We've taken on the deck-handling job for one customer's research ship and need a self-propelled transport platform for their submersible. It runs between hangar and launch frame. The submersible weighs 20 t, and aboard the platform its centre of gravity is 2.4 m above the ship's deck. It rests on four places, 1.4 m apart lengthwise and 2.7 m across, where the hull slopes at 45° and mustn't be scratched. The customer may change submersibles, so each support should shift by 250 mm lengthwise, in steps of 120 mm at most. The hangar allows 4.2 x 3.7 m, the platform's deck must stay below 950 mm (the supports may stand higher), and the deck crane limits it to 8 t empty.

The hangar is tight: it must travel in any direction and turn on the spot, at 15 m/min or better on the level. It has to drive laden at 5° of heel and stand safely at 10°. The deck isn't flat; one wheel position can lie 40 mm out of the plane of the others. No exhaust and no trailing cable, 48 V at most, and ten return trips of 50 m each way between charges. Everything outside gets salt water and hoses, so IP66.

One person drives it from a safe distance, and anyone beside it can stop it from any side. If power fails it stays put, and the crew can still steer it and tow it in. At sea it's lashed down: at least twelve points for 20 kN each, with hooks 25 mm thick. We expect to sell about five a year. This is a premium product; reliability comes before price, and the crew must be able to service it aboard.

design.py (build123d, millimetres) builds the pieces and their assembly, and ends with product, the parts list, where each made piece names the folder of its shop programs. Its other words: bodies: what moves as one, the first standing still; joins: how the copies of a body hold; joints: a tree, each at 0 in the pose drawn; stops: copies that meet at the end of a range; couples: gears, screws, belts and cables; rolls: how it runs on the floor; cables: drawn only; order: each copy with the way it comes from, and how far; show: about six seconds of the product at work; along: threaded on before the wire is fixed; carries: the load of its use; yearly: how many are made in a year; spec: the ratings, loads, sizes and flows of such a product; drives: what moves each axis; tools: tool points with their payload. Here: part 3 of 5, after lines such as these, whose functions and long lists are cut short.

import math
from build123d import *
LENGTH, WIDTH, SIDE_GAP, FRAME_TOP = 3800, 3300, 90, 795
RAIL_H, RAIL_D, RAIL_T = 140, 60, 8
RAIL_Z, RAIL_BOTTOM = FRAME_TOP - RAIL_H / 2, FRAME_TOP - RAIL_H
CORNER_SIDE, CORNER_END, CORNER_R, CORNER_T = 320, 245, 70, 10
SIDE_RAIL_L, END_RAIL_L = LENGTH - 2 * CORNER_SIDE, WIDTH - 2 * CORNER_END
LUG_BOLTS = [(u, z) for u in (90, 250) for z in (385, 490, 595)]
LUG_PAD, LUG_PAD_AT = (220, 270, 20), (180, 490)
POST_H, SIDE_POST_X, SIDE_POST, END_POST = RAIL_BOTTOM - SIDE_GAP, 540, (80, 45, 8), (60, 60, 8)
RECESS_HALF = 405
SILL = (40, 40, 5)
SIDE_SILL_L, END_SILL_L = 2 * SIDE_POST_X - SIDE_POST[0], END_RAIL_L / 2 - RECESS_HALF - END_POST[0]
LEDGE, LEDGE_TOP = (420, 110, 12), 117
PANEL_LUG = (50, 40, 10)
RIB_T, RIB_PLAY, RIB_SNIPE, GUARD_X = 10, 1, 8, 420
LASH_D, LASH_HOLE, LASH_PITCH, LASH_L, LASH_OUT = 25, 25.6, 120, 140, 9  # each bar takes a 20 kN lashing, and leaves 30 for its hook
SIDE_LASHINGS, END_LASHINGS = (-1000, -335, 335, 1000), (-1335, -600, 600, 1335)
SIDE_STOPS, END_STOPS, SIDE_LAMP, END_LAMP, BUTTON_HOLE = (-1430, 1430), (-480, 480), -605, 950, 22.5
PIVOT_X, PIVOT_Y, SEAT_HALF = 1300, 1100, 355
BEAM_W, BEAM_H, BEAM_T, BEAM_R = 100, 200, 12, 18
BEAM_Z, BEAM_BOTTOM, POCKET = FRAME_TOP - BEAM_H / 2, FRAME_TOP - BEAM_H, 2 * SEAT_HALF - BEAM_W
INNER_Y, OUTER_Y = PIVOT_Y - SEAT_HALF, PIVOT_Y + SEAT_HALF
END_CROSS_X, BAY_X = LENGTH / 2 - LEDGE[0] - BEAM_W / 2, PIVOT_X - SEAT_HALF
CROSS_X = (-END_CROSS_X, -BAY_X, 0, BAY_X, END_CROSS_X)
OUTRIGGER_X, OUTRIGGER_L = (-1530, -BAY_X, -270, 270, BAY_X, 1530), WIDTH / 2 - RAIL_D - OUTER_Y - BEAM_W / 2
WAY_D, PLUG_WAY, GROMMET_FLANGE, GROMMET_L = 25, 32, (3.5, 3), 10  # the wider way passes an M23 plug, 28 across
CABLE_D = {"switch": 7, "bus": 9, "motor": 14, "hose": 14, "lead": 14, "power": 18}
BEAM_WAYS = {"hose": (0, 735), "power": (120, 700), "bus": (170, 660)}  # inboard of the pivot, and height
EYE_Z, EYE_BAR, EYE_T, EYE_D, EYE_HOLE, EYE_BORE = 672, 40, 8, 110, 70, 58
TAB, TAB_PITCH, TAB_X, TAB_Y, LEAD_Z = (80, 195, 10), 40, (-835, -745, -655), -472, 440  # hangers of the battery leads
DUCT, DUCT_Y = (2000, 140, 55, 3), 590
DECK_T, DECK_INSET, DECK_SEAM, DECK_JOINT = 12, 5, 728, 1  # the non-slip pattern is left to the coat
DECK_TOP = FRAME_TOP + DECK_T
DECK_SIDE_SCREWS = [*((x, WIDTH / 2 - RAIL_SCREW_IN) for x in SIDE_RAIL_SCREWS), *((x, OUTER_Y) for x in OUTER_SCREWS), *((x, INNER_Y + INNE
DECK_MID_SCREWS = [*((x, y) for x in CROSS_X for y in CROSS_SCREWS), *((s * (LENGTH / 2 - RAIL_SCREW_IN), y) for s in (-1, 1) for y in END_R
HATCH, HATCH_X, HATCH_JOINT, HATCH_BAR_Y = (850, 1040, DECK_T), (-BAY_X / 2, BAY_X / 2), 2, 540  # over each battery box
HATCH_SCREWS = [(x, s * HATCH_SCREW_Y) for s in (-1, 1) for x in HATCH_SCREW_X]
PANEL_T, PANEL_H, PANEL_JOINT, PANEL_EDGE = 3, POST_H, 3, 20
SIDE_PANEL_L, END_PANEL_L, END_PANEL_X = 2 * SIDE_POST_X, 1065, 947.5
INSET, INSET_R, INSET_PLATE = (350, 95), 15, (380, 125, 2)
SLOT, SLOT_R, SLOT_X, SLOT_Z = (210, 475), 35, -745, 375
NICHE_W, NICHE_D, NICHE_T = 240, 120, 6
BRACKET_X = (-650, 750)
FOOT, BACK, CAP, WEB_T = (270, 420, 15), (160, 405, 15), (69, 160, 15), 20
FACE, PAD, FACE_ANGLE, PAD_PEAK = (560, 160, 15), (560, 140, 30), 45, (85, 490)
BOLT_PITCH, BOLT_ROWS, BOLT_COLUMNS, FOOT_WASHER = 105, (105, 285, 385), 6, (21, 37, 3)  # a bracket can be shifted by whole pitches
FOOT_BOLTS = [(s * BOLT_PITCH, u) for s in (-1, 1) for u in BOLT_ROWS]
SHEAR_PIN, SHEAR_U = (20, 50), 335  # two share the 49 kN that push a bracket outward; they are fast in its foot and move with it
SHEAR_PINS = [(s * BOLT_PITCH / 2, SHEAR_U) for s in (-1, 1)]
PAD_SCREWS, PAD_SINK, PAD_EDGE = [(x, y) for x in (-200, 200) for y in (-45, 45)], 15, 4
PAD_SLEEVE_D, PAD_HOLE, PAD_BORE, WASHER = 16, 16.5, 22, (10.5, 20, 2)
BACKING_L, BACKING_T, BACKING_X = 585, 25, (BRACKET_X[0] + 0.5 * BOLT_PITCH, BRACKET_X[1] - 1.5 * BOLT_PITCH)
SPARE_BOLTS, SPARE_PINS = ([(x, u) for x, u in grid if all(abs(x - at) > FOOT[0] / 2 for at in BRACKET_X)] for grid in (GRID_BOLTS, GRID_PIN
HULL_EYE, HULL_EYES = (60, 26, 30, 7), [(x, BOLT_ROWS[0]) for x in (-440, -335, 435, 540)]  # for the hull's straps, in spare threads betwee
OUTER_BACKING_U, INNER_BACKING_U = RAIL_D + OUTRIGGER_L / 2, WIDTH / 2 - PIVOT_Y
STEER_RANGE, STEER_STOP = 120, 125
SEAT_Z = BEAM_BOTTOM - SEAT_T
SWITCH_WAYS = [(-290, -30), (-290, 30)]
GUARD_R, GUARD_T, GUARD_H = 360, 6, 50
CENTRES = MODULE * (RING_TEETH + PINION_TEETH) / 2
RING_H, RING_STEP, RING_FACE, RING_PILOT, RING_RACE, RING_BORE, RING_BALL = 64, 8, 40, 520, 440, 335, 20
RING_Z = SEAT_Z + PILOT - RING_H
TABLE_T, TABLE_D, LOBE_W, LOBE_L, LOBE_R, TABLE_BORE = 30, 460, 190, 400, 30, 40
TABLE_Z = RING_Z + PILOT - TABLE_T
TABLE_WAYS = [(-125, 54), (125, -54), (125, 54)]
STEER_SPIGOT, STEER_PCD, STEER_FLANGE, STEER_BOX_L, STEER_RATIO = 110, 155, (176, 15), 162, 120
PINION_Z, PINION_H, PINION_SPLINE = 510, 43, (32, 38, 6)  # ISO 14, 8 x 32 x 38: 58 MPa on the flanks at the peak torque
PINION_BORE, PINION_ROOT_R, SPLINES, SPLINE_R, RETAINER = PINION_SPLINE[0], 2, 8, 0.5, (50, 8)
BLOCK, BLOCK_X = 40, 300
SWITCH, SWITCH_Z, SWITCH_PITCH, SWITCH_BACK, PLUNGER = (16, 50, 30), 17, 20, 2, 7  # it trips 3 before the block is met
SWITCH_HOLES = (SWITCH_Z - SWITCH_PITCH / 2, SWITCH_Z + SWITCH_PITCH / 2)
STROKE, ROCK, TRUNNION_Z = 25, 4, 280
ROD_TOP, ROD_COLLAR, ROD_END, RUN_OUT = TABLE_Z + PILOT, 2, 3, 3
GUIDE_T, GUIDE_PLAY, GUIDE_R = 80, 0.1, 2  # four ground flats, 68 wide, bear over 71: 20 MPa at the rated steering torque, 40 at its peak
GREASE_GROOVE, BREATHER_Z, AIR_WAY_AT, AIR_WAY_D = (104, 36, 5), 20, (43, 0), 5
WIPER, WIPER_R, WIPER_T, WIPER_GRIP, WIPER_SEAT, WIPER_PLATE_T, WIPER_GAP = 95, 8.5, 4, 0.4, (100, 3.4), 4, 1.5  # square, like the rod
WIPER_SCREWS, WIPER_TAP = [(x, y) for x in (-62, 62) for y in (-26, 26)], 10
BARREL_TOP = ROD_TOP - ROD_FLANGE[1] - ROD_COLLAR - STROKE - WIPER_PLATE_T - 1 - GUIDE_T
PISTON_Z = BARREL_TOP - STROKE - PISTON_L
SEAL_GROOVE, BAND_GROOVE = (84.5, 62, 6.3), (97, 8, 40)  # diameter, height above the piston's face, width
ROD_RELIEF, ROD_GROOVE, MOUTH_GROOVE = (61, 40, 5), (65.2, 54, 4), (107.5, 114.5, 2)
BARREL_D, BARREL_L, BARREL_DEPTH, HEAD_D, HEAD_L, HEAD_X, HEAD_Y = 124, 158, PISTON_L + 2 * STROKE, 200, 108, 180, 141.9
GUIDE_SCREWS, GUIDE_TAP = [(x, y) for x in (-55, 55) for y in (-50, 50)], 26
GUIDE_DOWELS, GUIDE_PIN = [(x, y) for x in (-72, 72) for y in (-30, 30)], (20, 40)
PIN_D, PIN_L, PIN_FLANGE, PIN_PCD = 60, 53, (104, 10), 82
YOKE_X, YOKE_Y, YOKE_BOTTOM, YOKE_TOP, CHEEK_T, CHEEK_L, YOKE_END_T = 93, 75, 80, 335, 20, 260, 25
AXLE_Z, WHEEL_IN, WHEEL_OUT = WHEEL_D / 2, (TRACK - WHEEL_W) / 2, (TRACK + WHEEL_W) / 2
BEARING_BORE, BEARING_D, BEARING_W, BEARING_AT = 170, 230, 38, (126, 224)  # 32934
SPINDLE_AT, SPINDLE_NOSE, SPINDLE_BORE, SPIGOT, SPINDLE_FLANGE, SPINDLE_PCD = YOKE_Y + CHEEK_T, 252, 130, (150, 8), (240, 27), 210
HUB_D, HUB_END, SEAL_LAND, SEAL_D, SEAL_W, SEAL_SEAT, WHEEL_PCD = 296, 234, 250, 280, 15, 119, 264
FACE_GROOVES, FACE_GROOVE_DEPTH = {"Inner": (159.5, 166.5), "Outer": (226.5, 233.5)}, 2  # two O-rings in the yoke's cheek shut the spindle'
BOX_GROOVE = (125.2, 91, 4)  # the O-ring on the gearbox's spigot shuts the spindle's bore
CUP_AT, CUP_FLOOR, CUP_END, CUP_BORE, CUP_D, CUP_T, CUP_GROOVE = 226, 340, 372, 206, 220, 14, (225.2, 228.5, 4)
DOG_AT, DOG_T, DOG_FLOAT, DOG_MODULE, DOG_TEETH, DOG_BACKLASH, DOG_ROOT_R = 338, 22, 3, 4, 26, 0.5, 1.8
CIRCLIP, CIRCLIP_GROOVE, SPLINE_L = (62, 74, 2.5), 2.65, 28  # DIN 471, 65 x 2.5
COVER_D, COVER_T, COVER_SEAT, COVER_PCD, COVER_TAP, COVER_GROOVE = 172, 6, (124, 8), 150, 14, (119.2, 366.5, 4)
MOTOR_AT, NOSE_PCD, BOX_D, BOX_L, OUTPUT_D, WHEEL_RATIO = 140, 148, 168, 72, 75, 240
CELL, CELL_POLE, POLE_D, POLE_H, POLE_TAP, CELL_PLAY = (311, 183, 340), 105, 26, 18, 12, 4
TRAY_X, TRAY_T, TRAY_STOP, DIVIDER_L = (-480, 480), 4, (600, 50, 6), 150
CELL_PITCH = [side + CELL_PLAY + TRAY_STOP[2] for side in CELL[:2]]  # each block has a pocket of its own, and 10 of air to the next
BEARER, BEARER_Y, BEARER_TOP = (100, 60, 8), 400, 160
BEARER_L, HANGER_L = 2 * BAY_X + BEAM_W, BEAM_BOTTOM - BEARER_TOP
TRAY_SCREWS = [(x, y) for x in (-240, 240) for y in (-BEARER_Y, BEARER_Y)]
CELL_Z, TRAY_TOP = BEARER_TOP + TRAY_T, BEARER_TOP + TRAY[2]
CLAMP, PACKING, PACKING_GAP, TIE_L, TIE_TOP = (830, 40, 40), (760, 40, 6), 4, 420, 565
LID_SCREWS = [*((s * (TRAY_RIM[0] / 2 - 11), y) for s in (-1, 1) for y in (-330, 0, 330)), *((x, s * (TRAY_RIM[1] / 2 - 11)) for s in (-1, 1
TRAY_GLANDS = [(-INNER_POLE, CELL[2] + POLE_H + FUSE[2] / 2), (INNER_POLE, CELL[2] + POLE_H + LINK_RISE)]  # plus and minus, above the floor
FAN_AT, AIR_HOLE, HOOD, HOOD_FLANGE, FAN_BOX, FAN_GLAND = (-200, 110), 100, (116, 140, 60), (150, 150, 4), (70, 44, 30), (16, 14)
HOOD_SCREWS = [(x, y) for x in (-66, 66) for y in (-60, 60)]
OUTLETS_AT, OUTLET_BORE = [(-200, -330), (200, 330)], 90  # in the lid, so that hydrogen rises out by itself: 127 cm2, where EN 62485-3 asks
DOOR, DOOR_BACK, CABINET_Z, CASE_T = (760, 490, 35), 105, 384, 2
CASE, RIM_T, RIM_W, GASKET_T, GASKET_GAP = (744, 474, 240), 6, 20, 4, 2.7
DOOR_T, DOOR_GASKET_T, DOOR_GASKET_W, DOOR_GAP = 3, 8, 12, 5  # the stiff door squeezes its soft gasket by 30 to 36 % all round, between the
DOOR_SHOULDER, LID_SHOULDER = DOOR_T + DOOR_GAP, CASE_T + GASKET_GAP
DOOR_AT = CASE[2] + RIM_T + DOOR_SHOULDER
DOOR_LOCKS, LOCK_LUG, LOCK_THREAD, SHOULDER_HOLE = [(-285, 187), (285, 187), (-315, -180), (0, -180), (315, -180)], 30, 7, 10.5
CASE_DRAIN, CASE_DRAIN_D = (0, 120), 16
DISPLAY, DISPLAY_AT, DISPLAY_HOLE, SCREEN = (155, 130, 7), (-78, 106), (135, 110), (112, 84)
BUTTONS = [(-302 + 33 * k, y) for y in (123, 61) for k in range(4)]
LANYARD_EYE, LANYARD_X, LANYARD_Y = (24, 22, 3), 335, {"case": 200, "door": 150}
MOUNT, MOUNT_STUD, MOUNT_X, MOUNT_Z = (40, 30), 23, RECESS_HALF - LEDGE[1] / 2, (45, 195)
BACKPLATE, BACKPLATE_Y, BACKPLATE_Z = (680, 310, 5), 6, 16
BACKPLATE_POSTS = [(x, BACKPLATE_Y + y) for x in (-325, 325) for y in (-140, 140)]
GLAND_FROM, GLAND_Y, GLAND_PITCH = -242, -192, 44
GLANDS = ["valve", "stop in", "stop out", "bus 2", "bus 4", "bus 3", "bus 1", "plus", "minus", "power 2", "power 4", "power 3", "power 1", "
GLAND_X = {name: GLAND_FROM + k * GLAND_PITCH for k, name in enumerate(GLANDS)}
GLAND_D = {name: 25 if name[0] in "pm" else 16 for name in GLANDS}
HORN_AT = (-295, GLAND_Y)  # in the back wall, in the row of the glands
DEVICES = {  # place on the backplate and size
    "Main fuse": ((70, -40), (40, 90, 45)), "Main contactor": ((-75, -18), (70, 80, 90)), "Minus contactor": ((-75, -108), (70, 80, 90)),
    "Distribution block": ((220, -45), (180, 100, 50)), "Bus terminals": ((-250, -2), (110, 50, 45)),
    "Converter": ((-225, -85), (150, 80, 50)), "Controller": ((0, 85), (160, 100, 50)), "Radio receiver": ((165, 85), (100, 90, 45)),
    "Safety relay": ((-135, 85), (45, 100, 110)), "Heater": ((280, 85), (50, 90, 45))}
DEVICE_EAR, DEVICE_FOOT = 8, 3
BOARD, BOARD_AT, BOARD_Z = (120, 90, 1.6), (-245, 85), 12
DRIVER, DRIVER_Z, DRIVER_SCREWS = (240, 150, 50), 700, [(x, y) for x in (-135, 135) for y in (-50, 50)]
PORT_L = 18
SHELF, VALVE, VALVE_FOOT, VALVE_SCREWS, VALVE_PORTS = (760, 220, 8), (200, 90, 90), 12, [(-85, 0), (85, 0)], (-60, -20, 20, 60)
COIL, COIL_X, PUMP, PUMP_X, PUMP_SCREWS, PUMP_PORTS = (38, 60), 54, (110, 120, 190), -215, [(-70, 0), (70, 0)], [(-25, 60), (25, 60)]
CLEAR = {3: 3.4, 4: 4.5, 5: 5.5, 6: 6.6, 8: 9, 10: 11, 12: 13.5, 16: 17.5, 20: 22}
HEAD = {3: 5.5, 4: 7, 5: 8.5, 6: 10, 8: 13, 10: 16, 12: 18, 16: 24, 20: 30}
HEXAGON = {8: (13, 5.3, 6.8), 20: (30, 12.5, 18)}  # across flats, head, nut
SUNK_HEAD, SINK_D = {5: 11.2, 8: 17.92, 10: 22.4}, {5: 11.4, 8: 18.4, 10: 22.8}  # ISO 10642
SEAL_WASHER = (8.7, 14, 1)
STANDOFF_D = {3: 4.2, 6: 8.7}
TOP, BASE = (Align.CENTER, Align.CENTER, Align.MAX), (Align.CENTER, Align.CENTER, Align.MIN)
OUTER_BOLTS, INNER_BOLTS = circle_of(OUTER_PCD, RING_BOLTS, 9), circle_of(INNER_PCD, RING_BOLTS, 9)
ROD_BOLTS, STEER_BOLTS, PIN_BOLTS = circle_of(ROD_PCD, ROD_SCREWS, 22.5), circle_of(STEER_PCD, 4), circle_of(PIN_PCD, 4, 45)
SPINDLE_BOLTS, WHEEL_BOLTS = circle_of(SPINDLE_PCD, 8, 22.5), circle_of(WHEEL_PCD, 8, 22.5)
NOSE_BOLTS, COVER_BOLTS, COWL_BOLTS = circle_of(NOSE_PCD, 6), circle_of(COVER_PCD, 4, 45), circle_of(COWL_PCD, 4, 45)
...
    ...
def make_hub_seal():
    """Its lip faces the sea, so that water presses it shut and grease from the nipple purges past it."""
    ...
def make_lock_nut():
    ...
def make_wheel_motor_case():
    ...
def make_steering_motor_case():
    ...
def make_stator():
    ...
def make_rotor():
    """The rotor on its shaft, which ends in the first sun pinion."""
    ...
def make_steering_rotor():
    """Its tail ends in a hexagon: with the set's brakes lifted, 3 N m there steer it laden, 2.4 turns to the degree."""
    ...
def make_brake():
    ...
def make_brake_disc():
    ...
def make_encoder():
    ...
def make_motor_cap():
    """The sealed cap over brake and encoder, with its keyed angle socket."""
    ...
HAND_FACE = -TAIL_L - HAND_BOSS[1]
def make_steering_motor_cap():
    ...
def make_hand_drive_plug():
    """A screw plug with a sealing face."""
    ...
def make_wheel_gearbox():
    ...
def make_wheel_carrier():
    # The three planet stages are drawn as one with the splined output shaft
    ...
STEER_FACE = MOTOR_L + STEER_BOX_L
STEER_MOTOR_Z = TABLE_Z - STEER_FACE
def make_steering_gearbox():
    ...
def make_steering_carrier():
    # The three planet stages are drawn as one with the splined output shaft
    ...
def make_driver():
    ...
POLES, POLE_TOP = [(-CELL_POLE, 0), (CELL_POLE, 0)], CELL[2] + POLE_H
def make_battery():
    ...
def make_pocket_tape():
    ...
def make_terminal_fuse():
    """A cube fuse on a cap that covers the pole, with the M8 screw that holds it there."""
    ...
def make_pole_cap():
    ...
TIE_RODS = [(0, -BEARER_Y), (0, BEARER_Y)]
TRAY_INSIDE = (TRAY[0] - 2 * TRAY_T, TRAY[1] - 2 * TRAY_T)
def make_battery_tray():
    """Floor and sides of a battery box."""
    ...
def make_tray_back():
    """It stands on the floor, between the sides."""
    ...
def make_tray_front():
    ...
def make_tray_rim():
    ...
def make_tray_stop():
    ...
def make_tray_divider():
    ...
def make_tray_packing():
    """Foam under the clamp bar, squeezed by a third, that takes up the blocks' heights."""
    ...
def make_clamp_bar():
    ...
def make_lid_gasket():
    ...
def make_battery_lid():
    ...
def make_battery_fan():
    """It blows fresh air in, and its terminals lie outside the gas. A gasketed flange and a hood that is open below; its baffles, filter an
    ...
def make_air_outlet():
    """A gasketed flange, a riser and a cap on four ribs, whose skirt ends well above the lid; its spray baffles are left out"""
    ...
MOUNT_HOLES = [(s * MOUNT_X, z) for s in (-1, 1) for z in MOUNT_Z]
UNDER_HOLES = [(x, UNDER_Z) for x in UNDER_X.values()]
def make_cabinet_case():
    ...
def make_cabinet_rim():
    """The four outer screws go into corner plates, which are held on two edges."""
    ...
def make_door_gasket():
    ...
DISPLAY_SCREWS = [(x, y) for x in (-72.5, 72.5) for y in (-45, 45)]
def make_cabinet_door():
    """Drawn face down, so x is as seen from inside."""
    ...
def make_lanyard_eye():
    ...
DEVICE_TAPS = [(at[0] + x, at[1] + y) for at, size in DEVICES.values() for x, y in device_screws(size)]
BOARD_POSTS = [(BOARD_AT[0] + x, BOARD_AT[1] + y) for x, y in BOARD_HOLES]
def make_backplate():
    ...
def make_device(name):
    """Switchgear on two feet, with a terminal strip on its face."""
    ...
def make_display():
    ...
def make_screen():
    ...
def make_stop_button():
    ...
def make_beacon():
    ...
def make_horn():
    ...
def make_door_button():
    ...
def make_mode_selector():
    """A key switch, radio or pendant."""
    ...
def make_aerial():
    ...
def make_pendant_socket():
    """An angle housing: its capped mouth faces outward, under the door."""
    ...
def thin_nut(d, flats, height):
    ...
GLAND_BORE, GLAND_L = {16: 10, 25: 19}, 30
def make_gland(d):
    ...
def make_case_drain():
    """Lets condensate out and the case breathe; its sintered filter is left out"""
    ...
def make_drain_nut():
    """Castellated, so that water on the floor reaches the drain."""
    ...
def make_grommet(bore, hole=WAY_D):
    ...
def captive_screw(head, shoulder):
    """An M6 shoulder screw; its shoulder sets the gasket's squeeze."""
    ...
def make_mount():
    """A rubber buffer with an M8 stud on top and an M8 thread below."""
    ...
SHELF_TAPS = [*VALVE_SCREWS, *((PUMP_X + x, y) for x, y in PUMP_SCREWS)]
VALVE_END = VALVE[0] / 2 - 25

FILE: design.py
def make_valve_block():
    """Four hose ports on +y, the pump's two on -x and four filling valves on -y; on top, gauge, relief valves and the link valve's coil."""
    with BuildPart() as part:
        Box(2 * VALVE_END, *VALVE[1:], align=BASE)
        Box(VALVE[0], VALVE[1], VALVE_FOOT, align=BASE)
        with Locations(*[(x, VALVE[1] / 2, VALVE[2] / 2) for x in VALVE_PORTS]):
            Cylinder(11, PORT_L, rotation=(-90, 0, 0), align=BASE)
        with Locations(*[(-VALVE_END, y, z) for y, z in PUMP_PORTS]):
            Cylinder(9, PORT_L, rotation=(0, -90, 0), align=BASE)
        with Locations(*[(x, -VALVE[1] / 2, VALVE[2] / 2) for x in VALVE_PORTS]):
            Cylinder(14, 35, rotation=(90, 0, 0), align=BASE)
        with Locations((COIL_X, 0, VALVE[2])):
            Cylinder(COIL[0] / 2, COIL[1], align=BASE)
        with Locations((-COIL_X, 0, VALVE[2])), GridLocations(20, 40, 2, 2):
            Cylinder(8, 30, align=BASE)
        with Locations((0, 0, VALVE[2] + 28)):
            Cylinder(31.5, 30, rotation=(90, 0, 0))
        holes(VALVE_SCREWS, CLEAR[8])
    return part.part


def make_hand_pump():
    """On its tank, with the socket for its lever on top and both ports on +x."""
    with BuildPart() as part:
        Box(*PUMP, align=BASE)
        fillet(part.edges().filter_by(Axis.Z), 12)
        Box(PUMP[0] + 50, PUMP[1] - 30, VALVE_FOOT, align=BASE)
        with Locations(*[(PUMP[0] / 2, y, z) for y, z in PUMP_PORTS]):
            Cylinder(9, PORT_L, rotation=(0, 90, 0), align=BASE)
        with Locations((0, 0, PUMP[2])):
            Box(36, 60, 50, align=BASE)
        with Locations((0, 0, PUMP[2] + 32)):
            Cylinder(13, 85, rotation=(90, 0, 0), align=BASE)
        holes(PUMP_SCREWS, CLEAR[8])
    return part.part


# Standard fasteners

def socket(flats, top, depth):
    with BuildSketch(Plane.XY.offset(top)) as hexagon:
        RegularPolygon(flats / 2, 6, major_radius=False)
    extrude(hexagon.sketch, -depth, mode=Mode.SUBTRACT)


def shank(d, length):
    return [(0, -length), (d - 1.2 * min(1, d / 5), -length), (d, 0.6 * min(1, d / 5) - length)]


def cap_screw(d, length):
    with BuildPart() as part:
        revolve(half_section([*shank(d, length), (d, 0), (HEAD[d], 0), (HEAD[d], 0.9 * d), (HEAD[d] - 0.18 * d, d), (0, d)]), Axis.Z)
        socket(0.8 * d, d, 0.55 * d)
    return part.part


def button_screw(d, length):
    with BuildPart() as part:
        revolve(half_section([*shank(d, length), (d, 0), (1.75 * d, 0), (1.75 * d, 0.08 * d), (1.4 * d, 0.35 * d), (0.8 * d, 0.55 * d), (0, 0.55 * d)]), Axis.Z)
        socket(0.6 * d, 0.55 * d, 0.3 * d)
    return part.part


def sunk_screw(d, length):
    with BuildPart() as part:
        revolve(half_section([*shank(d, length), (d, (d - SUNK_HEAD[d]) / 2), (SUNK_HEAD[d], 0), (0, 0)]), Axis.Z)
        socket(0.6 * d, 0, 0.35 * d)
    return part.part


def hexagon_bolt(d, length):
    with BuildPart() as part:
        with BuildSketch():
            RegularPolygon(HEXAGON[d][0] / 2, 6, major_radius=False)
        extrude(amount=HEXAGON[d][1])
        revolve(half_section([*shank(d, length), (d, 0), (0, 0)]), Axis.Z)
    return part.part


def nut(d):
    return thin_nut(d, HEXAGON[d][0], HEXAGON[d][2])


def nylon_nut():
    """ISO 7040 M8."""
    with BuildPart() as part:
        add(nut(8))
        revolve(half_section([(8, HEXAGON[8][2]), (12.2, HEXAGON[8][2]), (10.4, 9.2), (8, 9.2)]), Axis.Z)
    return part.part


def dowel(d, length):
    return turned([(0, 0), (0.8 * d, 0), (d, 0.1 * d), (d, length - 0.1 * d), (0.8 * d, length), (0, length)])


def hardened_dowel(d, length):
    """ISO 8734, m6."""
    return dowel(d + 0.02, length)


def spacer(bore, outside, length):
    return turned([(bore, 0), (outside, 0), (outside, length), (bore, length)])


def standoff(d, length):
    return spacer(d, STANDOFF_D[d], length)


BLIND_FLOOR = 5


def blind_standoff(d, length):
    return turned([(0, 0), (STANDOFF_D[d], 0), (STANDOFF_D[d], length), (d, length), (d, BLIND_FLOOR), (0, BLIND_FLOOR)])


def tie_rod():
    return turned([*shank(8, TIE_L), (8, 0), (0, 0)])


def o_ring(bore, cord):
    with BuildPart() as part:
        Torus((bore + cord) / 2, cord / 2)
    return part.part


# Where the copies stand

def frame(origin, x, z):
    return Plane(origin, x, z).location


def on(bases, spots=((0, 0),), z=0, turn=(0, 0, 0)):
    """Each of the (x, y) spots at height z, on each of the bases."""
    return [base * Pos(x, y, z) * Rot(*turn) for base in bases for x, y in spots]


def along(xs, y):
    return [(x, y) for x in xs]


ORIGIN, FLIP, UPRIGHT = [Location()], (180, 0, 0), (0, 90, 0)
HALF_TURNS = [Rot(0, 0, 0), Rot(0, 0, 180)]
SIDES = [turn * frame((0, -WIDTH / 2, 0), (1, 0, 0), (0, -1, 0)) for turn in HALF_TURNS]  # x along the face, y up, z outward
ENDS = [turn * frame((-LENGTH / 2, 0, 0), (0, -1, 0), (-1, 0, 0)) for turn in HALF_TURNS]
SETS = [Pos(x, y, 0) * HALF_TURNS[x > 0] for x in (-PIVOT_X, PIVOT_X) for y in (-PIVOT_Y, PIVOT_Y)]  # +x toward the middle
AXLES = [place * turn * frame((0, 0, AXLE_Z), (-1, 0, 0), (0, 1, 0)) for place in SETS for turn in HALF_TURNS]
TRUNNIONS = [place * turn * frame((0, 0, TRUNNION_Z), (0, 1, 0), (1, 0, 0)) for place in SETS for turn in HALF_TURNS]
WHEEL_MOTORS, STEER_MOTORS = on(AXLES, z=MOTOR_AT), on(SETS, [(CENTRES, 0)], STEER_MOTOR_Z, (0, 0, 180))
BLOCKS = [place * Rot(0, 0, s * STEER_STOP) * Pos(BLOCK_X, s * (LOBE_W + BLOCK) / 2, TABLE_Z) for place in SETS for s in (1, -1)]
DRIVERS = [place * frame((POCKET / 2, 0, DRIVER_Z), (0, -1, 0), (-1, 0, 0)) for place in SETS]
BRACKETS = [Pos(x, s * WIDTH / 2, DECK_TOP) * HALF_TURNS[s > 0] for s in (-1, 1) for x in BRACKET_X]
BACKINGS = [Pos(x, s * WIDTH / 2, FRAME_TOP - BACKING_T) * HALF_TURNS[s > 0] for s in (-1, 1) for x in BACKING_X]
SLOPES = [place * frame((0, FACE_MID.X, FACE_MID.Y), (0, DOWN_SLOPE.X, DOWN_SLOPE.Y), (0, OFF_SLOPE.X, OFF_SLOPE.Y)) for place in BRACKETS]
TRAYS, HATCHES = on(ORIGIN, along(TRAY_X, 0)), on(ORIGIN, along(HATCH_X, 0), FRAME_TOP)
TRAY_FRONTS, TRAY_BACKS = ([tray * turn * frame((0, -TRAY_INSIDE[1] / 2, CELL_Z), (1, 0, 0), (0, -1, 0)) for tray in TRAYS] for turn in HALF_TURNS)  # y up, z outward
LID_Z = TRAY_TOP + RIM_T + LID_SHOULDER
CABINET = [ENDS[0] * Pos(0, CABINET_Z, -CABINET_BACK)]
GEAR_PLATE, DOOR_FACE = on(CABINET, [(0, BACKPLATE_Y)], BACKPLATE_Z + BACKPLATE[2]), on(CABINET, z=DOOR_AT)
CASE_BOTTOM = [CABINET[0] * Pos(0, -CASE[1] / 2, 0) * Rot(90, 0, 0)]  # z down
SHELF_AT = [Pos(LENGTH / 2 - CABINET_BACK + sum(MOUNT_Z) / 2, 0, LEDGE_TOP) * Rot(0, 0, 90)]
NICHE = on(SIDES[:1], [(SLOT_X, NICHE_MID)], -SILL[2] - NICHE_D)
WEB_FACE, POST_MID = RAIL_T - RAIL_D, SIDE_GAP + POST_H / 2
SIDE_PANELS, END_PANELS = on(SIDES, along((-SIDE_PANEL_L, 0, SIDE_PANEL_L), PANEL_Z)), on(ENDS, along((-END_PANEL_X, END_PANEL_X), PANEL_Z))
SERVICE_PANEL = on(ENDS[1:], [(0, PANEL_Z)])
LASHINGS = [*on(SIDES, along(SIDE_LASHINGS, RAIL_Z), WEB_FACE, (0, -90, 0)), *on(ENDS, along(END_LASHINGS, RAIL_Z), WEB_FACE, (0, -90, 0))]
STOPS = [*on(SIDES, along(SIDE_STOPS, RAIL_Z), WEB_FACE), *on(ENDS, along(END_STOPS, RAIL_Z), WEB_FACE)]
LAMPS = [*on(SIDES, [(SIDE_LAMP, RAIL_Z)], WEB_FACE), *on(ENDS, [(END_LAMP, RAIL_Z)], WEB_FACE)]
DOOR_BUTTONS, UNDER, HORN = on(DOOR_FACE, BUTTONS), on(CASE_BOTTOM, UNDER_HOLES), on(CABINET, [HORN_AT], 0, FLIP)
GLANDS_AT = {d: on(CABINET, [(GLAND_X[name], GLAND_Y) for name in GLANDS if GLAND_D[name] == d], 0, FLIP) for d in GLAND_BORE}
CELL_ROW = [(k - 1.5) * CELL_PITCH[1] for k in range(4)]
CELLS = [tray * Pos(s * CELL_PITCH[0] / 2, -s * y, CELL_Z) * HALF_TURNS[(k + (s > 0)) % 2] for tray in TRAYS for s in (-1, 1) for k, y in enumerate(CELL_ROW)]
CLAMP_Z, UP = CELL_Z + CELL[2] + PACKING_GAP, (0, 0, 90)

AT = {
    "Inner beam": on(HALF_TURNS, [(0, INNER_Y)], BEAM_Z),
    "Outer beam": on(HALF_TURNS, [(0, OUTER_Y)], BEAM_Z),
    "Cross beam": on(ORIGIN, along(CROSS_X, 0), BEAM_Z, UP),
    "Seat beam": on(SETS, [(-SEAT_HALF, 0)], BEAM_Z, UP),
    "Driver beam": on(SETS, [(SEAT_HALF, 0)], BEAM_Z, (0, 0, -90)),
    "Seat plate": on(SETS, z=SEAT_Z),
    "Gear guard": on(SETS, z=SEAT_Z - GUARD_H),
    "Stop block": BLOCKS,
    "Inner backing": on(BACKINGS, [(0, INNER_BACKING_U)]),
    "Outer backing": on(BACKINGS, [(0, OUTER_BACKING_U)]),
    "Hatch bar": on(HALF_TURNS, along(HATCH_X, HATCH_BAR_Y), FRAME_TOP, FLIP),
    "Outrigger": on(on(SIDES, along(OUTRIGGER_X, RAIL_Z), -OUTER_BACKING_U, UPRIGHT), z=-RIB_T / 2),
    "Side rail": on(SIDES, [(0, RAIL_Z)], -RAIL_D),
    "End rail": on(ENDS, [(0, RAIL_Z)], -RAIL_D),
    "Corner post A": on(HALF_TURNS, [(-LENGTH / 2, -WIDTH / 2)], SIDE_GAP),
    "Corner post B": on(HALF_TURNS, [(LENGTH / 2, -WIDTH / 2)], SIDE_GAP),
    "Lug pad": [face * Pos(s * (LENGTH / 2 - LUG_PAD_AT[0]), LUG_PAD_AT[1], -CORNER_T - LUG_PAD[2]) * HALF_TURNS[s > 0] for face in SIDES for s in (-1, 1)],
    "Side post": [face * frame((x, POST_MID, 0), (0, 1, 0), (0, 0, -1)) for face in SIDES for x in (-SIDE_POST_X, SIDE_POST_X)],
    "End post": [face * frame((s * RECESS_HALF, POST_MID, 0), (0, s, 0), (0, 0, -1)) for face in ENDS for s in (-1, 1)],

    "Ledge hanger": [face * frame((s * RECESS_HALF, POST_MID, -LEDGE[0]), (0, -s, 0), (0, 0, 1)) for face in ENDS for s in (-1, 1)],
    "Ledge": on(HALF_TURNS, [((LENGTH - LEDGE[0]) / 2, y) for y in (-MOUNT_X, MOUNT_X)], LEDGE_TOP - LEDGE[2]),
    "Side sill": on(SIDES, along((-SIDE_PANEL_L, 0, SIDE_PANEL_L), SIDE_GAP), 0, (0, 180, 0)),
    "End sill": on(ENDS, [(s * (END_RAIL_L - END_SILL_L) / 2, SIDE_GAP) for s in (-1, 1)], 0, (0, 180, 0)),
    "Panel lug": [*on([*SIDE_PANELS, *END_PANELS], panel_screws(0)[-1:], -PANEL_LUG[2]), *on(SERVICE_PANEL, SERVICE_SCREWS, -PANEL_LUG[2])],
    "Lashing rib": [place * Pos(0, 0, (s * LASH_PITCH - RIB_T) / 2) for place in LASHINGS for s in (-1, 1)],
    "Lashing bar": on(LASHINGS, [(RIB_D - LASH_OUT - (LASH_HOLE - LASH_D) / 2, 0)]),
    "Guard rib": on(on(ENDS, along((-GUARD_X, GUARD_X), RAIL_Z), WEB_FACE, (0, -90, 0)), z=-RIB_T / 2),
    "Charging niche": NICHE,
    "Cable eye": on(SETS, z=EYE_Z),
    "Cable hanger": [*on(ORIGIN, along(TAB_X, TAB[2] / 2 - INNER_Y), TAB_Z, (90, 0, 0)), frame((-TAB[2] / 2, TAB_Y, TAB_Z), (0, 1, 0), (1, 0, 0))],
    "Cable duct": on(HALF_TURNS, [(0, DUCT_Y)], BEAM_BOTTOM - DUCT[2]),
    "Bearer hanger": on(ORIGIN, [(x, y) for y in (-BEARER_Y, BEARER_Y) for x in (-BAY_X, BAY_X)], BEARER_TOP + HANGER_L / 2, UPRIGHT),
    "Bearer": on(ORIGIN, [(0, -BEARER_Y), (0, BEARER_Y)], BEARER_TOP - BEARER[1] / 2),
    "Near deck plate": on(ORIGIN, z=FRAME_TOP),
    "Far deck plate": on(ORIGIN, z=FRAME_TOP),
    "Middle deck plate": on(ORIGIN, z=FRAME_TOP),
    "Corner deck plate A": on(HALF_TURNS, z=FRAME_TOP),
    "Corner deck plate B": on(HALF_TURNS, z=FRAME_TOP),
    "Battery hatch": HATCHES,
    "Deck screw": [*on(HALF_TURNS, DECK_SIDE_SCREWS, DECK_TOP), *on(ORIGIN, DECK_MID_SCREWS, DECK_TOP), *on(HATCHES, HATCH_SCREWS, DECK_T)],
    "Charging panel": SIDE_PANELS[:1],
    "Middle panel": SIDE_PANELS[1::3],
    "Side panel": [*SIDE_PANELS[2:4], SIDE_PANELS[5]],
    "End panel": END_PANELS,
    "Service panel": SERVICE_PANEL,
    "Inset plate": on(END_PANELS, [(0, VENT_Y)], -INSET_PLATE[2]),
    "Panel screw": [*on(SIDE_PANELS, panel_screws(SIDE_PANEL_L), PANEL_T), *on(END_PANELS, panel_screws(END_PANEL_L), PANEL_T), *on(SERVICE_PANEL, SERVICE_SCREWS, PANEL_T)],
    "Lug bolt": on(SIDES, [(s * (LENGTH / 2 - u), z) for s in (-1, 1) for u, z in LUG_BOLTS]),
    "Side rating plate": on(SIDES, [(0, RAIL_Z)], WEB_FACE),
    "End rating plate": on(ENDS[:1], [(0, RAIL_Z)], WEB_FACE),
    "Bracket foot": on(BRACKETS, [(0, FOOT[1] / 2)]),
    "Bracket web": [place * frame((-WEB_T / 2, 0, 0), (0, 1, 0), (1, 0, 0)) for place in BRACKETS],
    "Bracket back": on(BRACKETS, [(0, BACK[2])], FOOT[2] + BACK[1] / 2, (90, 0, 0)),
    "Bracket face": SLOPES,
    "Bracket cap": on(SLOPES, [(-FACE[0] / 2, 0)], FACE[2] - CAP[0] / 2, (0, -90, 0)),
    "Bracket pad": on(SLOPES, z=FACE[2]),
    "Pad sleeve": on(SLOPES, PAD_SCREWS, FACE[2]),
    "Pad washer": on(SLOPES, PAD_SCREWS, FACE[2] + PAD[2] - PAD_SINK),
    "Pad screw": on(SLOPES, PAD_SCREWS, FACE[2] + PAD[2] - PAD_SINK + WASHER[2]),
    "Bracket washer": on(BRACKETS, FOOT_BOLTS, FOOT[2]),
    "Bracket bolt": on(BRACKETS, FOOT_BOLTS, FOOT[2] + FOOT_WASHER[2]),
    "Spare bolt": on(ORIGIN, [(x, s * (WIDTH / 2 - u)) for s in (-1, 1) for x, u in SPARE_BOLTS if (x, u) not in HULL_EYES], DECK_TOP),
    "Hull eye": on(ORIGIN, [(x, s * (WIDTH / 2 - u)) for s in (-1, 1) for x, u in HULL_EYES], DECK_TOP),
    "Blanking plug": on(ORIGIN, [(x, s * (WIDTH / 2 - u)) for s in (-1, 1) for x, u in SPARE_PINS], DECK_TOP),
    "Shear pin": on(BRACKETS, SHEAR_PINS, FOOT[2] - SHEAR_PIN[1]),
    "Ring gear": on(SETS, z=RING_Z + RING_STEP),
    "Inner ring": on(SETS, z=RING_Z),
    "Seat screw": on(SETS, OUTER_BOLTS, BEAM_BOTTOM),
    "Ring screw": on(SETS, INNER_BOLTS, TABLE_Z, FLIP),
    "Turning plate": on(SETS, z=TABLE_Z),
    "Steering gearbox": STEER_MOTORS, "Steering carrier": STEER_MOTORS, "Steering motor case": STEER_MOTORS, "Steering stator": STEER_MOTORS, "Steering rotor": STEER_MOTORS,
    "Steering brake": STEER_MOTORS, "Steering brake disc": STEER_MOTORS, "Steering encoder": STEER_MOTORS, "Steering motor cap": STEER_MOTORS,
    "Hand drive plug": on(STEER_MOTORS, z=HAND_FACE),
    "Steering drive screw": on(STEER_MOTORS, STEER_BOLTS, STEER_FACE - STEER_FLANGE[1], FLIP),
    "Pinion": on(SETS, [(CENTRES, 0)], PINION_Z),
    "Pinion retainer": on(SETS, [(CENTRES, 0)], PINION_Z + PINION_H),
    "Pinion screw": on(SETS, [(CENTRES, 0)], PINION_Z + PINION_H + RETAINER[1]),
    "Limit switch": [block * Pos(BLOCK / 2, 0, SWITCH_Z) * Rot(180 * (k % 2), 0, 0) for k, block in enumerate(BLOCKS)],
    "Switch screw": [block * Pos(BLOCK / 2 + SWITCH[0], 0, z) * Rot(*UPRIGHT) for block in BLOCKS for z in SWITCH_HOLES],
    "Driver": DRIVERS,
    "Driver screw": on(DRIVERS, DRIVER_SCREWS, 6),
    "Rod": on(SETS, z=PISTON_Z),
    "Rod screw": on(SETS, ROD_BOLTS, TABLE_Z + TABLE_T),
    "Rod dowel": on(SETS, [ROD_DOWEL], ROD_TOP - 15),
    "Rod O-ring": on(SETS, z=PISTON_Z + ROD_GROOVE[1] + ROD_GROOVE[2] / 2),
    "Piston": on(SETS, z=PISTON_Z),
    "Piston seal": on(SETS, z=PISTON_Z + SEAL_GROOVE[1]),
    "Guide band": on(SETS, z=PISTON_Z + BAND_GROOVE[1]),
    "Burst valve": on(SETS, z=ROD_TOP),
    "Barrel": on(SETS, z=BARREL_Z),
    "Mouth O-ring": on(SETS, z=BARREL_TOP - MOUTH_GROOVE[2] / 2),
    "Rod guide": on(SETS, z=BARREL_TOP),
    "Wiper": on(SETS, z=BARREL_TOP + GUIDE_T - (WIPER_SEAT[1] + WIPER_T) / 2),
    "Wiper plate": on(SETS, z=BARREL_TOP + GUIDE_T),
    "Wiper screw": on(SETS, WIPER_SCREWS, BARREL_TOP + GUIDE_T + WIPER_PLATE_T - (SINK_D[5] - SUNK_HEAD[5]) / 2),
    "Breather": on(SETS, [(HEAD_X / 2, 0)], BARREL_TOP + BREATHER_Z, UPRIGHT),
    "Guide nipple": on(SETS, [(-HEAD_X / 2, 0)], BARREL_TOP + GREASE_Z, (0, -90, 0)),
    "Guide dowel": on(SETS, GUIDE_DOWELS, BARREL_TOP - GUIDE_PIN[1] / 2),
    "Guide screw": on(SETS, GUIDE_SCREWS, BARREL_TOP - HEAD_L, FLIP),
    "Trunnion bush": on(TRUNNIONS, z=HEAD_X / 2),
    "Trunnion pin": on(TRUNNIONS, z=YOKE_X + YOKE_END_T),
    "Pin screw": on(TRUNNIONS, PIN_BOLTS, YOKE_X + YOKE_END_T + PIN_FLANGE[1]),
    "Grease nipple": on(TRUNNIONS, z=YOKE_X + YOKE_END_T + PIN_FLANGE[1]),
    "Yoke end": on(TRUNNIONS, [(0, YOKE_MID - TRUNNION_Z)], YOKE_X),
    "Yoke cheek": on(AXLES, [(0, YOKE_MID - AXLE_Z)], YOKE_Y),
    "Spindle": AXLES, "Seal sleeve": AXLES, "Hub": AXLES, "Drive cup": AXLES, "Wheel centre": AXLES, "Tyre": AXLES,
    "Spindle screw": on(AXLES, SPINDLE_BOLTS, SPINDLE_FRONT - SPINDLE_SINK),
    **{f"{name} O-ring": on(AXLES, z=SPINDLE_AT - FACE_GROOVE_DEPTH / 2) for name in FACE_GROOVES},
    "Bearing cone": (BEARINGS := [axle * place for axle in AXLES for place in (Pos(0, 0, BEARING_AT[0]), Pos(0, 0, BEARING_AT[1]) * Rot(*FLIP))]),
    "Bearing cup": BEARINGS,
    "Hub seal": on(AXLES, z=SEAL_SEAT - SEAL_W),
    "Lock nut": on(AXLES, z=BEARING_AT[1]),
    "Cup O-ring": on(AXLES, z=CUP_GROOVE[1] + CUP_GROOVE[2] / 2),
    "Wheel screw": on(AXLES, WHEEL_BOLTS, CUP_FRONT),
    "Drive dog": on(AXLES, z=DOG_AT),
    "Circlip": on(AXLES, z=DOG_AT + DOG_T + CIRCLIP_GROOVE - CIRCLIP[2]),
    "Hub cover": AXLES,
    "Cover O-ring": on(AXLES, z=COVER_GROOVE[1] + COVER_GROOVE[2] / 2),
    "Cover screw": on(AXLES, COVER_BOLTS, COVER_FACE),
    "Hub nipple": on(AXLES, z=COVER_FACE),
    "Gearbox O-ring": on(WHEEL_MOTORS, z=BOX_GROOVE[1] + BOX_GROOVE[2] / 2),
    "Gearbox screw": on(AXLES, NOSE_BOLTS, SPINDLE_NOSE + BOX_L),
    "Wheel gearbox": WHEEL_MOTORS, "Wheel carrier": WHEEL_MOTORS, "Wheel motor case": WHEEL_MOTORS, "Wheel stator": WHEEL_MOTORS, "Wheel rotor": WHEEL_MOTORS,
    "Wheel brake": WHEEL_MOTORS, "Wheel brake disc": WHEEL_MOTORS, "Wheel encoder": WHEEL_MOTORS, "Wheel motor cap": WHEEL_MOTORS,
    "Battery tray": on(TRAYS, z=BEARER_TOP),
    "Tray front": TRAY_FRONTS, "Tray back": TRAY_BACKS,
    "Tray rim": on(TRAYS, z=TRAY_TOP),
    "Tray stop": on(TRAYS, [(0, k * CELL_PITCH[1] + TRAY_STOP[2] / 2) for k in range(-2, 3)], CELL_Z + TRAY_STOP[1] / 2, (90, 0, 0)),
    "Tray divider": [tray * frame((-TRAY_STOP[2] / 2, y, CELL_Z + TRAY_STOP[1] / 2), (0, 1, 0), (1, 0, 0)) for tray in TRAYS for y in CELL_ROW],
    "Tray washer": on(TRAYS, [*TRAY_SCREWS, *TIE_RODS], CELL_Z),
    "Tray screw": on(TRAYS, TRAY_SCREWS, CELL_Z + SEAL_WASHER[2]),
    "Battery fan": (FANS := on(TRAY_FRONTS, [FAN_AT], TRAY_T)),
    "Hood screw": on(FANS, HOOD_SCREWS, HOOD_FLANGE[2]),
    "Lead gland": on(TRAY_FRONTS, TRAY_GLANDS, TRAY_T), "Lead gland nut": on(TRAY_FRONTS, TRAY_GLANDS, 0, FLIP),
    "Battery": CELLS, "Pocket tape": CELLS,
    "String fuse": on(CELLS[::8], POLES[1:], POLE_TOP),
    "Pole cap": [place for k, cell in enumerate(CELLS) for place in on([cell], POLES if k % 8 else POLES[:1], CELL[2])],
    "Tie rod": on(TRAYS, TIE_RODS, TIE_TOP),
    "Tray packing": on(TRAYS, z=CLAMP_Z - PACKING[2], turn=UP),
    "Clamp bar": on(TRAYS, z=CLAMP_Z, turn=UP),
    "Clamp nut": [place for z in (CELL_Z + SEAL_WASHER[2], CLAMP_Z - HEXAGON[8][2], CLAMP_Z + CLAMP[2]) for place in on(TRAYS, TIE_RODS, z)],
    "Lid gasket": on(TRAYS, z=TRAY_TOP + RIM_T),
    "Battery lid": (LIDS := on(TRAYS, z=LID_Z, turn=FLIP)),
    "Air outlet": (OUTLETS := on(LIDS, OUTLETS_AT, 0, FLIP)),
    "Outlet screw": on(OUTLETS, COWL_BOLTS, -CASE_T, FLIP),
    "Lid screw": on(TRAYS, LID_SCREWS, LID_Z),
    "Cabinet case": CABINET,
    "Cabinet rim": on(CABINET, z=CASE[2]),
    "Door gasket": on(CABINET, z=CASE[2] + RIM_T),
    "Cabinet door": on(DOOR_FACE, turn=(0, 180, 0)),
    "Door lock": on(DOOR_FACE, DOOR_LOCKS),
    "Lanyard eye": [base * Pos(s * LANYARD_X, LANYARD_Y[name], up * t) * Rot(90 * up, 0, 0) for name, base, up, t in (("case", CABINET[0], 1, CASE_T), ("door", DOOR_FACE[0], -1, DOOR_T)) for s in (-1, 1)],
    "Display": (DISPLAY_ON := on(DOOR_FACE, [DISPLAY_AT])),
    "Screen": on(DISPLAY_ON, z=DISPLAY[2] - 2),
    "Display screw": on(DISPLAY_ON, DISPLAY_SCREWS, -DOOR_T, FLIP),
    "White lamp": DOOR_BUTTONS[0::5], "Amber lamp": DOOR_BUTTONS[1:2], "Red lamp": DOOR_BUTTONS[2:4], "Door button": DOOR_BUTTONS[4:7:2], "Mode selector": DOOR_BUTTONS[7:],
    "Aerial": UNDER[:1], "Pendant socket": UNDER[1:], "Stop button": STOPS, "Green lamp": LAMPS, "Horn": HORN,
    "Panel nut": [*on([*STOPS, *LAMPS], z=-RAIL_T, turn=FLIP), *on(DOOR_BUTTONS, z=-DOOR_T, turn=FLIP), *on([*UNDER, *HORN], z=-CASE_T, turn=FLIP)],
    "Case drain": (DRAIN_AT := on(CASE_BOTTOM, [CASE_DRAIN])), "Drain nut": on(DRAIN_AT, z=-CASE_T, turn=FLIP),
    "Small gland": GLANDS_AT[16], "Large gland": GLANDS_AT[25],
    "Small gland nut": on(GLANDS_AT[16], z=-CASE_T, turn=FLIP), "Large gland nut": on(GLANDS_AT[25], z=-CASE_T, turn=FLIP),
    "Cabinet mount": on(CASE_BOTTOM, MOUNT_HOLES, MOUNT[1], FLIP),
    "Mount washer": on(CASE_BOTTOM, MOUNT_HOLES, -CASE_T, FLIP),
    "Mount nut": on(CASE_BOTTOM, MOUNT_HOLES, -CASE_T - SEAL_WASHER[2], FLIP),
    "Plate standoff": on(CABINET, BACKPLATE_POSTS),
    "Backplate": on(GEAR_PLATE, z=-BACKPLATE[2]),
    "Backplate screw": on(CABINET, BACKPLATE_POSTS, BACKPLATE_Z + BACKPLATE[2]),
    **{name: on(GEAR_PLATE, [at]) for name, (at, _) in DEVICES.items()},
    "Device screw": on(GEAR_PLATE, DEVICE_TAPS, DEVICE_FOOT),
    "Board standoff": on(GEAR_PLATE, BOARD_POSTS, -BACKPLATE[2]),
    "Relay board": on(GEAR_PLATE, [BOARD_AT], BOARD_Z - BACKPLATE[2]),
    "Board screw": on(GEAR_PLATE, BOARD_POSTS, BOARD_Z - BACKPLATE[2] + BOARD[2]),
    "Isolator": on(NICHE, NICHE_BORES[:1]), "Charging socket": on(NICHE, NICHE_BORES[1:], NICHE_T),
    "Isolator screw": on(NICHE, NICHE_HOLES, NICHE_T),
    "Niche screw": on(NICHE, NICHE_TAPS, NICHE_T + 6),
    "Valve shelf": SHELF_AT,
    "Valve block": on(SHELF_AT, z=SHELF[2]),
    "Hand pump": on(SHELF_AT, [(PUMP_X, 0)], SHELF[2]),
    "Valve screw": on(SHELF_AT, SHELF_TAPS, SHELF[2] + VALVE_FOOT),
}
AT["Switch grommet"] = [*on(SETS, SWITCH_WAYS, BEAM_BOTTOM), *on(AT["Outrigger"], [OUTRIGGER_WAY], RIB_T),
                        *(place * frame((x, s * BEAM_W / 2, z), (1, 0, 0), (0, s, 0)) for place in (*AT["Inner beam"], *AT["Outer beam"]) for x, z in RING_WAYS for s in (-1, 1))]
AT["Eye grommet"] = on(AT["Cable eye"], z=EYE_T)
AT["Lead grommet"] = on(AT["Cable hanger"][1:], TAB_WAYS, TAB[2])
AT["Motor grommet"] = [place for k in range(4) for place in (*on(SETS[k:k + 1], TABLE_WAYS, TABLE_Z, FLIP), *on(AT["Yoke end"][2 * k:2 * k + 2], [YOKE_WAY], YOKE_END_T))]
for kind, (inboard, height) in BEAM_WAYS.items():
    AT[f"{kind.title()} grommet"] = [frame((a * (PIVOT_X - inboard), b * INNER_Y + s * BEAM_W / 2, height), (1, 0, 0), (0, s, 0)) for a in (-1, 1) for b in (-1, 1) for s in (-1, 1)]
AT["Power grommet"] += on(AT["Cable hanger"][:1], TAB_WAYS, TAB[2])
AT["Ledge screw"] = on(AT["Ledge"], [hole[:2] for hole in LEDGE_HOLES], 0, FLIP)


def placed(name, piece):
    return [place * piece for place in AT[name]]


if __name__ == "__main__":
    assembly = Compound(children=[
        *placed("Inner beam", make_inner_beam()),  # Inner beam
        *placed("Outer beam", make_outer_beam()),  # Outer beam
        *placed("Cross beam", make_cross_beam()),  # Cross beam
        *placed("Seat beam", make_seat_beam()),  # Seat beam
        *placed("Driver beam", make_driver_beam()),  # Driver beam
        *placed("Seat plate", make_seat_plate()),  # Seat plate
        *placed("Gear guard", make_gear_guard()),  # Gear guard
        *placed("Stop block", make_stop_block()),  # Stop block
        *placed("Inner backing", make_inner_backing()),  # Inner backing
        *placed("Outer backing", make_outer_backing()),  # Outer backing
        *placed("Hatch bar", make_hatch_bar()),  # Hatch bar
        *placed("Outrigger", make_outrigger()),  # Outrigger
        *placed("Side rail", make_side_rail()),  # Side rail
        *placed("End rail", make_end_rail()),  # End rail
        *placed("Corner post A", make_corner_post_a()),  # Corner post A
        *placed("Corner post B", make_corner_post_b()),  # Corner post B
        *placed("Lug pad", make_lug_pad()),  # Lug pad
        *placed("Side post", make_side_post()),  # Side post
        *placed("End post", make_end_post()),  # End post
        *placed("Ledge hanger", make_ledge_hanger()),  # Ledge hanger
        *placed("Ledge", make_ledge()),  # Ledge
        *placed("Side sill", make_side_sill()),  # Side sill
        *placed("End sill", make_end_sill()),  # End sill
        *placed("Panel lug", make_panel_lug()),  # Panel lug
        *placed("Lashing rib", make_lashing_rib()),  # Lashing rib
        *placed("Lashing bar", make_lashing_bar()),  # Lashing bar
        *placed("Guard rib", make_guard_rib()),  # Guard rib
        *placed("Charging niche", make_charging_niche()),  # Charging niche
        *placed("Cable eye", make_cable_eye()),  # Cable eye
        *placed("Cable hanger", make_cable_hanger()),  # Cable hanger
        *placed("Cable duct", make_cable_duct()),  # Cable duct
        *placed("Bearer hanger", make_bearer_hanger()),  # Bearer hanger
        *placed("Bearer", make_bearer()),  # Bearer
        *placed("Near deck plate", make_near_deck_plate()),  # Near deck plate
        *placed("Far deck plate", make_far_deck_plate()),  # Far deck plate
        *placed("Middle deck plate", make_middle_deck_plate()),  # Middle deck plate
        *placed("Corner deck plate A", make_corner_deck_plate_a()),  # Corner deck plate A
        *placed("Corner deck plate B", make_corner_deck_plate_b()),  # Corner deck plate B
        *placed("Battery hatch", make_battery_hatch()),  # Battery hatch
        *placed("Deck screw", sunk_screw(8, 20)),  # Deck screw
        *placed("Charging panel", make_charging_panel()),  # Charging panel
        *placed("Middle panel", make_middle_panel()),  # Middle panel
        *placed("Side panel", make_side_panel()),  # Side panel
        *placed("End panel", make_end_panel()),  # End panel
        *placed("Service panel", make_service_panel()),  # Service panel
        *placed("Inset plate", make_inset_plate()),  # Inset plate
        *placed("Panel screw", button_screw(8, 12)),  # Panel screw
        *placed("Lug bolt", hexagon_bolt(20, 30)),  # Lug bolt
        *placed("Side rating plate", make_side_rating_plate()),  # Side rating plate
        *placed("End rating plate", make_end_rating_plate()),  # End rating plate
        *placed("Bracket foot", make_bracket_foot()),  # Bracket foot
        *placed("Bracket web", make_bracket_web()),  # Bracket web
        *placed("Bracket back", make_bracket_back()),  # Bracket back
        *placed("Bracket face", make_bracket_face()),  # Bracket face
        *placed("Bracket cap", make_bracket_cap()),  # Bracket cap
        *placed("Bracket pad", make_bracket_pad()),  # Bracket pad
        *placed("Pad sleeve", spacer(WASHER[0], PAD_SLEEVE_D, PAD[2] - PAD_SINK)),  # Pad sleeve
        *placed("Pad washer", spacer(*WASHER)),  # Pad washer
        *placed("Pad screw", cap_screw(10, 30)),  # Pad screw
        *placed("Bracket washer", spacer(*FOOT_WASHER)),  # Bracket washer
        *placed("Bracket bolt", hexagon_bolt(20, 55)),  # Bracket bolt
        *placed("Spare bolt", hexagon_bolt(20, 35)),  # Spare bolt
        *placed("Hull eye", make_hull_eye()),  # Hull eye
        *placed("Blanking plug", make_blanking_plug()),  # Blanking plug
        *placed("Shear pin", hardened_dowel(*SHEAR_PIN)),  # Shear pin
        *placed("Ring gear", make_ring_gear()),  # Ring gear

        *placed("Inner ring", make_inner_ring()),  # Inner ring
        *placed("Seat screw", cap_screw(16, 55)),  # Seat screw
        *placed("Ring screw", cap_screw(16, 55)),  # Ring screw
        *placed("Turning plate", make_turning_plate()),  # Turning plate
        *placed("Steering gearbox", make_steering_gearbox()),  # Steering gearbox
        *placed("Steering carrier", make_steering_carrier()),  # Steering carrier
        *placed("Steering motor case", make_steering_motor_case()),  # Steering motor case
        *placed("Steering stator", make_stator()),  # Steering stator
        *placed("Steering rotor", make_steering_rotor()),  # Steering rotor
        *placed("Steering brake", make_brake()),  # Steering brake
        *placed("Steering brake disc", make_brake_disc()),  # Steering brake disc
        *placed("Steering encoder", make_encoder()),  # Steering encoder
        *placed("Steering motor cap", make_steering_motor_cap()),  # Steering motor cap
        *placed("Hand drive plug", make_hand_drive_plug()),  # Hand drive plug
        *placed("Steering drive screw", cap_screw(10, 35)),  # Steering drive screw
        *placed("Pinion", make_pinion()),  # Pinion
        *placed("Pinion retainer", make_pinion_retainer()),  # Pinion retainer
        *placed("Pinion screw", sunk_screw(10, 25)),  # Pinion screw
        *placed("Limit switch", make_limit_switch()),  # Limit switch
        *placed("Switch screw", cap_screw(4, 25)),  # Switch screw
        *placed("Driver", make_driver()),  # Driver
        *placed("Driver screw", cap_screw(8, 16)),  # Driver screw
        *placed("Rod", make_rod()),  # Rod
        *placed("Rod screw", cap_screw(16, 50)),  # Rod screw
        *placed("Rod dowel", dowel(10, 45)),  # Rod dowel
        *placed("Rod O-ring", o_ring(65, 3)),  # Rod O-ring
        *placed("Piston", make_piston()),  # Piston
        *placed("Piston seal", make_piston_seal()),  # Piston seal
        *placed("Guide band", make_guide_band()),  # Guide band
        *placed("Burst valve", make_burst_valve()),  # Burst valve
        *placed("Barrel", make_barrel()),  # Barrel
        *placed("Mouth O-ring", o_ring(108, 2.5)),  # Mouth O-ring
        *placed("Rod guide", make_rod_guide()),  # Rod guide
        *placed("Wiper", make_wiper()),  # Wiper
        *placed("Wiper plate", make_wiper_plate()),  # Wiper plate
        *placed("Wiper screw", sunk_screw(5, 12)),  # Wiper screw
        *placed("Breather", make_breather()),  # Breather
        *placed("Guide nipple", make_grease_nipple()),  # Guide nipple
        *placed("Guide dowel", hardened_dowel(*GUIDE_PIN)),  # Guide dowel
        *placed("Guide screw", cap_screw(12, 130)),  # Guide screw
        *placed("Trunnion bush", make_trunnion_bush()),  # Trunnion bush
        *placed("Trunnion pin", make_trunnion_pin()),  # Trunnion pin
        *placed("Pin screw", cap_screw(10, 30)),  # Pin screw
        *placed("Grease nipple", make_grease_nipple()),  # Grease nipple
        *placed("Yoke end", make_yoke_end()),  # Yoke end
        *placed("Yoke cheek", make_yoke_cheek()),  # Yoke cheek
        *placed("Spindle", make_spindle()),  # Spindle
        *placed("Seal sleeve", make_seal_sleeve()),  # Seal sleeve
        *placed("Inner O-ring", o_ring(160, 2.5)),  # Inner O-ring
        *placed("Outer O-ring", o_ring(227, 2.5)),  # Outer O-ring
        *placed("Hub", make_hub()),  # Hub
        *placed("Drive cup", make_drive_cup()),  # Drive cup
        *placed("Wheel centre", make_wheel_centre()),  # Wheel centre
        *placed("Tyre", make_tyre()),  # Tyre
        *placed("Spindle screw", cap_screw(12, 30)),  # Spindle screw
        *placed("Bearing cone", make_bearing_cone()),  # Bearing cone
        *placed("Bearing cup", make_bearing_cup()),  # Bearing cup
        *placed("Hub seal", make_hub_seal()),  # Hub seal
        *placed("Lock nut", make_lock_nut()),  # Lock nut
        *placed("Cup O-ring", o_ring(225, 3)),  # Cup O-ring
        *placed("Wheel screw", cap_screw(16, 55)),  # Wheel screw
        *placed("Drive dog", make_drive_dog()),  # Drive dog
        *placed("Circlip", make_circlip()),  # Circlip
        *placed("Hub cover", make_hub_cover()),  # Hub cover
        *placed("Cover O-ring", o_ring(119, 3)),  # Cover O-ring
        *placed("Cover screw", button_screw(8, 16)),  # Cover screw
        *placed("Hub nipple", make_grease_nipple()),  # Hub nipple
        *placed("Gearbox O-ring", o_ring(125, 3)),  # Gearbox O-ring
        *placed("Gearbox screw", cap_screw(10, 90)),  # Gearbox screw
        *placed("Wheel gearbox", make_wheel_gearbox()),  # Wheel gearbox
        *placed("Wheel carrier", make_wheel_carrier()),  # Wheel carrier
        *placed("Wheel motor case", make_wheel_motor_case()),  # Wheel motor case
        *placed("Wheel stator", make_stator()),  # Wheel stator
        *placed("Wheel rotor", make_rotor()),  # Wheel rotor
        *placed("Wheel brake", make_brake()),  # Wheel brake
        *placed("Wheel brake disc", make_brake_disc()),  # Wheel brake disc
        *placed("Wheel encoder", make_encoder()),  # Wheel encoder
        *placed("Wheel motor cap", make_motor_cap()),  # Wheel motor cap
        *placed("Battery tray", make_battery_tray()),  # Battery tray
        *placed("Tray front", make_tray_front()),  # Tray front
        *placed("Tray back", make_tray_back()),  # Tray back
        *placed("Tray rim", make_tray_rim()),  # Tray rim
        *placed("Tray stop", make_tray_stop()),  # Tray stop
        *placed("Tray divider", make_tray_divider()),  # Tray divider
        *placed("Tray packing", make_tray_packing()),  # Tray packing
        *placed("Tray washer", spacer(*SEAL_WASHER)),  # Tray washer
        *placed("Tray screw", cap_screw(8, 16)),  # Tray screw
        *placed("Battery fan", make_battery_fan()),  # Battery fan
        *placed("Hood screw", cap_screw(5, 10)),  # Hood screw
        *placed("Lead gland", make_gland(25)),  # Lead gland
        *placed("Lead gland nut", thin_nut(25, 30, 5)),  # Lead gland nut
        *placed("Battery", make_battery()),  # Battery
        *placed("Pocket tape", make_pocket_tape()),  # Pocket tape
        *placed("String fuse", make_terminal_fuse()),  # String fuse
        *placed("Pole cap", make_pole_cap()),  # Pole cap
        *placed("Tie rod", tie_rod()),  # Tie rod
        *placed("Clamp bar", make_clamp_bar()),  # Clamp bar
        *placed("Clamp nut", nut(8)),  # Clamp nut
        *placed("Lid gasket", make_lid_gasket()),  # Lid gasket
        *placed("Battery lid", make_battery_lid()),  # Battery lid
        *placed("Air outlet", make_air_outlet()),  # Air outlet
        *placed("Outlet screw", cap_screw(5, 10)),  # Outlet screw
        *placed("Lid screw", captive_screw(18, LID_SHOULDER)),  # Lid screw
        *placed("Cabinet case", make_cabinet_case()),  # Cabinet case
        *placed("Cabinet rim", make_cabinet_rim()),  # Cabinet rim
        *placed("Door gasket", make_door_gasket()),  # Door gasket
        *placed("Cabinet door", make_cabinet_door()),  # Cabinet door
        *placed("Door lock", captive_screw(30, DOOR_SHOULDER)),  # Door lock
        *placed("Lanyard eye", make_lanyard_eye()),  # Lanyard eye
        *placed("Display", make_display()),  # Display
        *placed("Screen", make_screen()),  # Screen
        *placed("Display screw", cap_screw(3, 8)),  # Display screw
        *placed("White lamp", make_door_button()),  # White lamp
        *placed("Amber lamp", make_door_button()),  # Amber lamp
        *placed("Red lamp", make_door_button()),  # Red lamp
        *placed("Door button", make_door_button()),  # Door button
        *placed("Mode selector", make_mode_selector()),  # Mode selector
        *placed("Aerial", make_aerial()),  # Aerial
        *placed("Pendant socket", make_pendant_socket()),  # Pendant socket
        *placed("Stop button", make_stop_button()),  # Stop button
        *placed("Green lamp", make_beacon()),  # Green lamp
        *placed("Horn", make_horn()),  # Horn
        *placed("Panel nut", thin_nut(22, 27, 5)),  # Panel nut
        *placed("Small gland", make_gland(16)),  # Small gland
        *placed("Large gland", make_gland(25)),  # Large gland
        *placed("Small gland nut", thin_nut(16, 21, 5)),  # Small gland nut
        *placed("Large gland nut", thin_nut(25, 30, 5)),  # Large gland nut
        *placed("Case drain", make_case_drain()),  # Case drain
        *placed("Drain nut", make_drain_nut()),  # Drain nut
        *placed("Switch grommet", make_grommet(CABLE_D["switch"])),  # Switch grommet
        *placed("Motor grommet", make_grommet(CABLE_D["motor"], PLUG_WAY)),  # Motor grommet
        *placed("Hose grommet", make_grommet(CABLE_D["hose"])),  # Hose grommet
        *placed("Power grommet", make_grommet(CABLE_D["power"])),  # Power grommet
        *placed("Bus grommet", make_grommet(CABLE_D["bus"])),  # Bus grommet
        *placed("Lead grommet", make_grommet(CABLE_D["lead"])),  # Lead grommet
        *placed("Eye grommet", make_grommet(EYE_BORE, EYE_HOLE)),  # Eye grommet
        *placed("Cabinet mount", make_mount()),  # Cabinet mount
        *placed("Mount washer", spacer(*SEAL_WASHER)),  # Mount washer
        *placed("Mount nut", nylon_nut()),  # Mount nut
        *placed("Plate standoff", blind_standoff(6, BACKPLATE_Z)),  # Plate standoff
        *placed("Backplate", make_backplate()),  # Backplate
        *placed("Backplate screw", cap_screw(6, 12)),  # Backplate screw
        *placed("Main fuse", make_device("Main fuse")),  # Main fuse
        *placed("Main contactor", make_device("Main contactor")),  # Main contactor
        *placed("Minus contactor", make_device("Minus contactor")),  # Minus contactor
        *placed("Bus terminals", make_device("Bus terminals")),  # Bus terminals
        *placed("Distribution block", make_device("Distribution block")),  # Distribution block
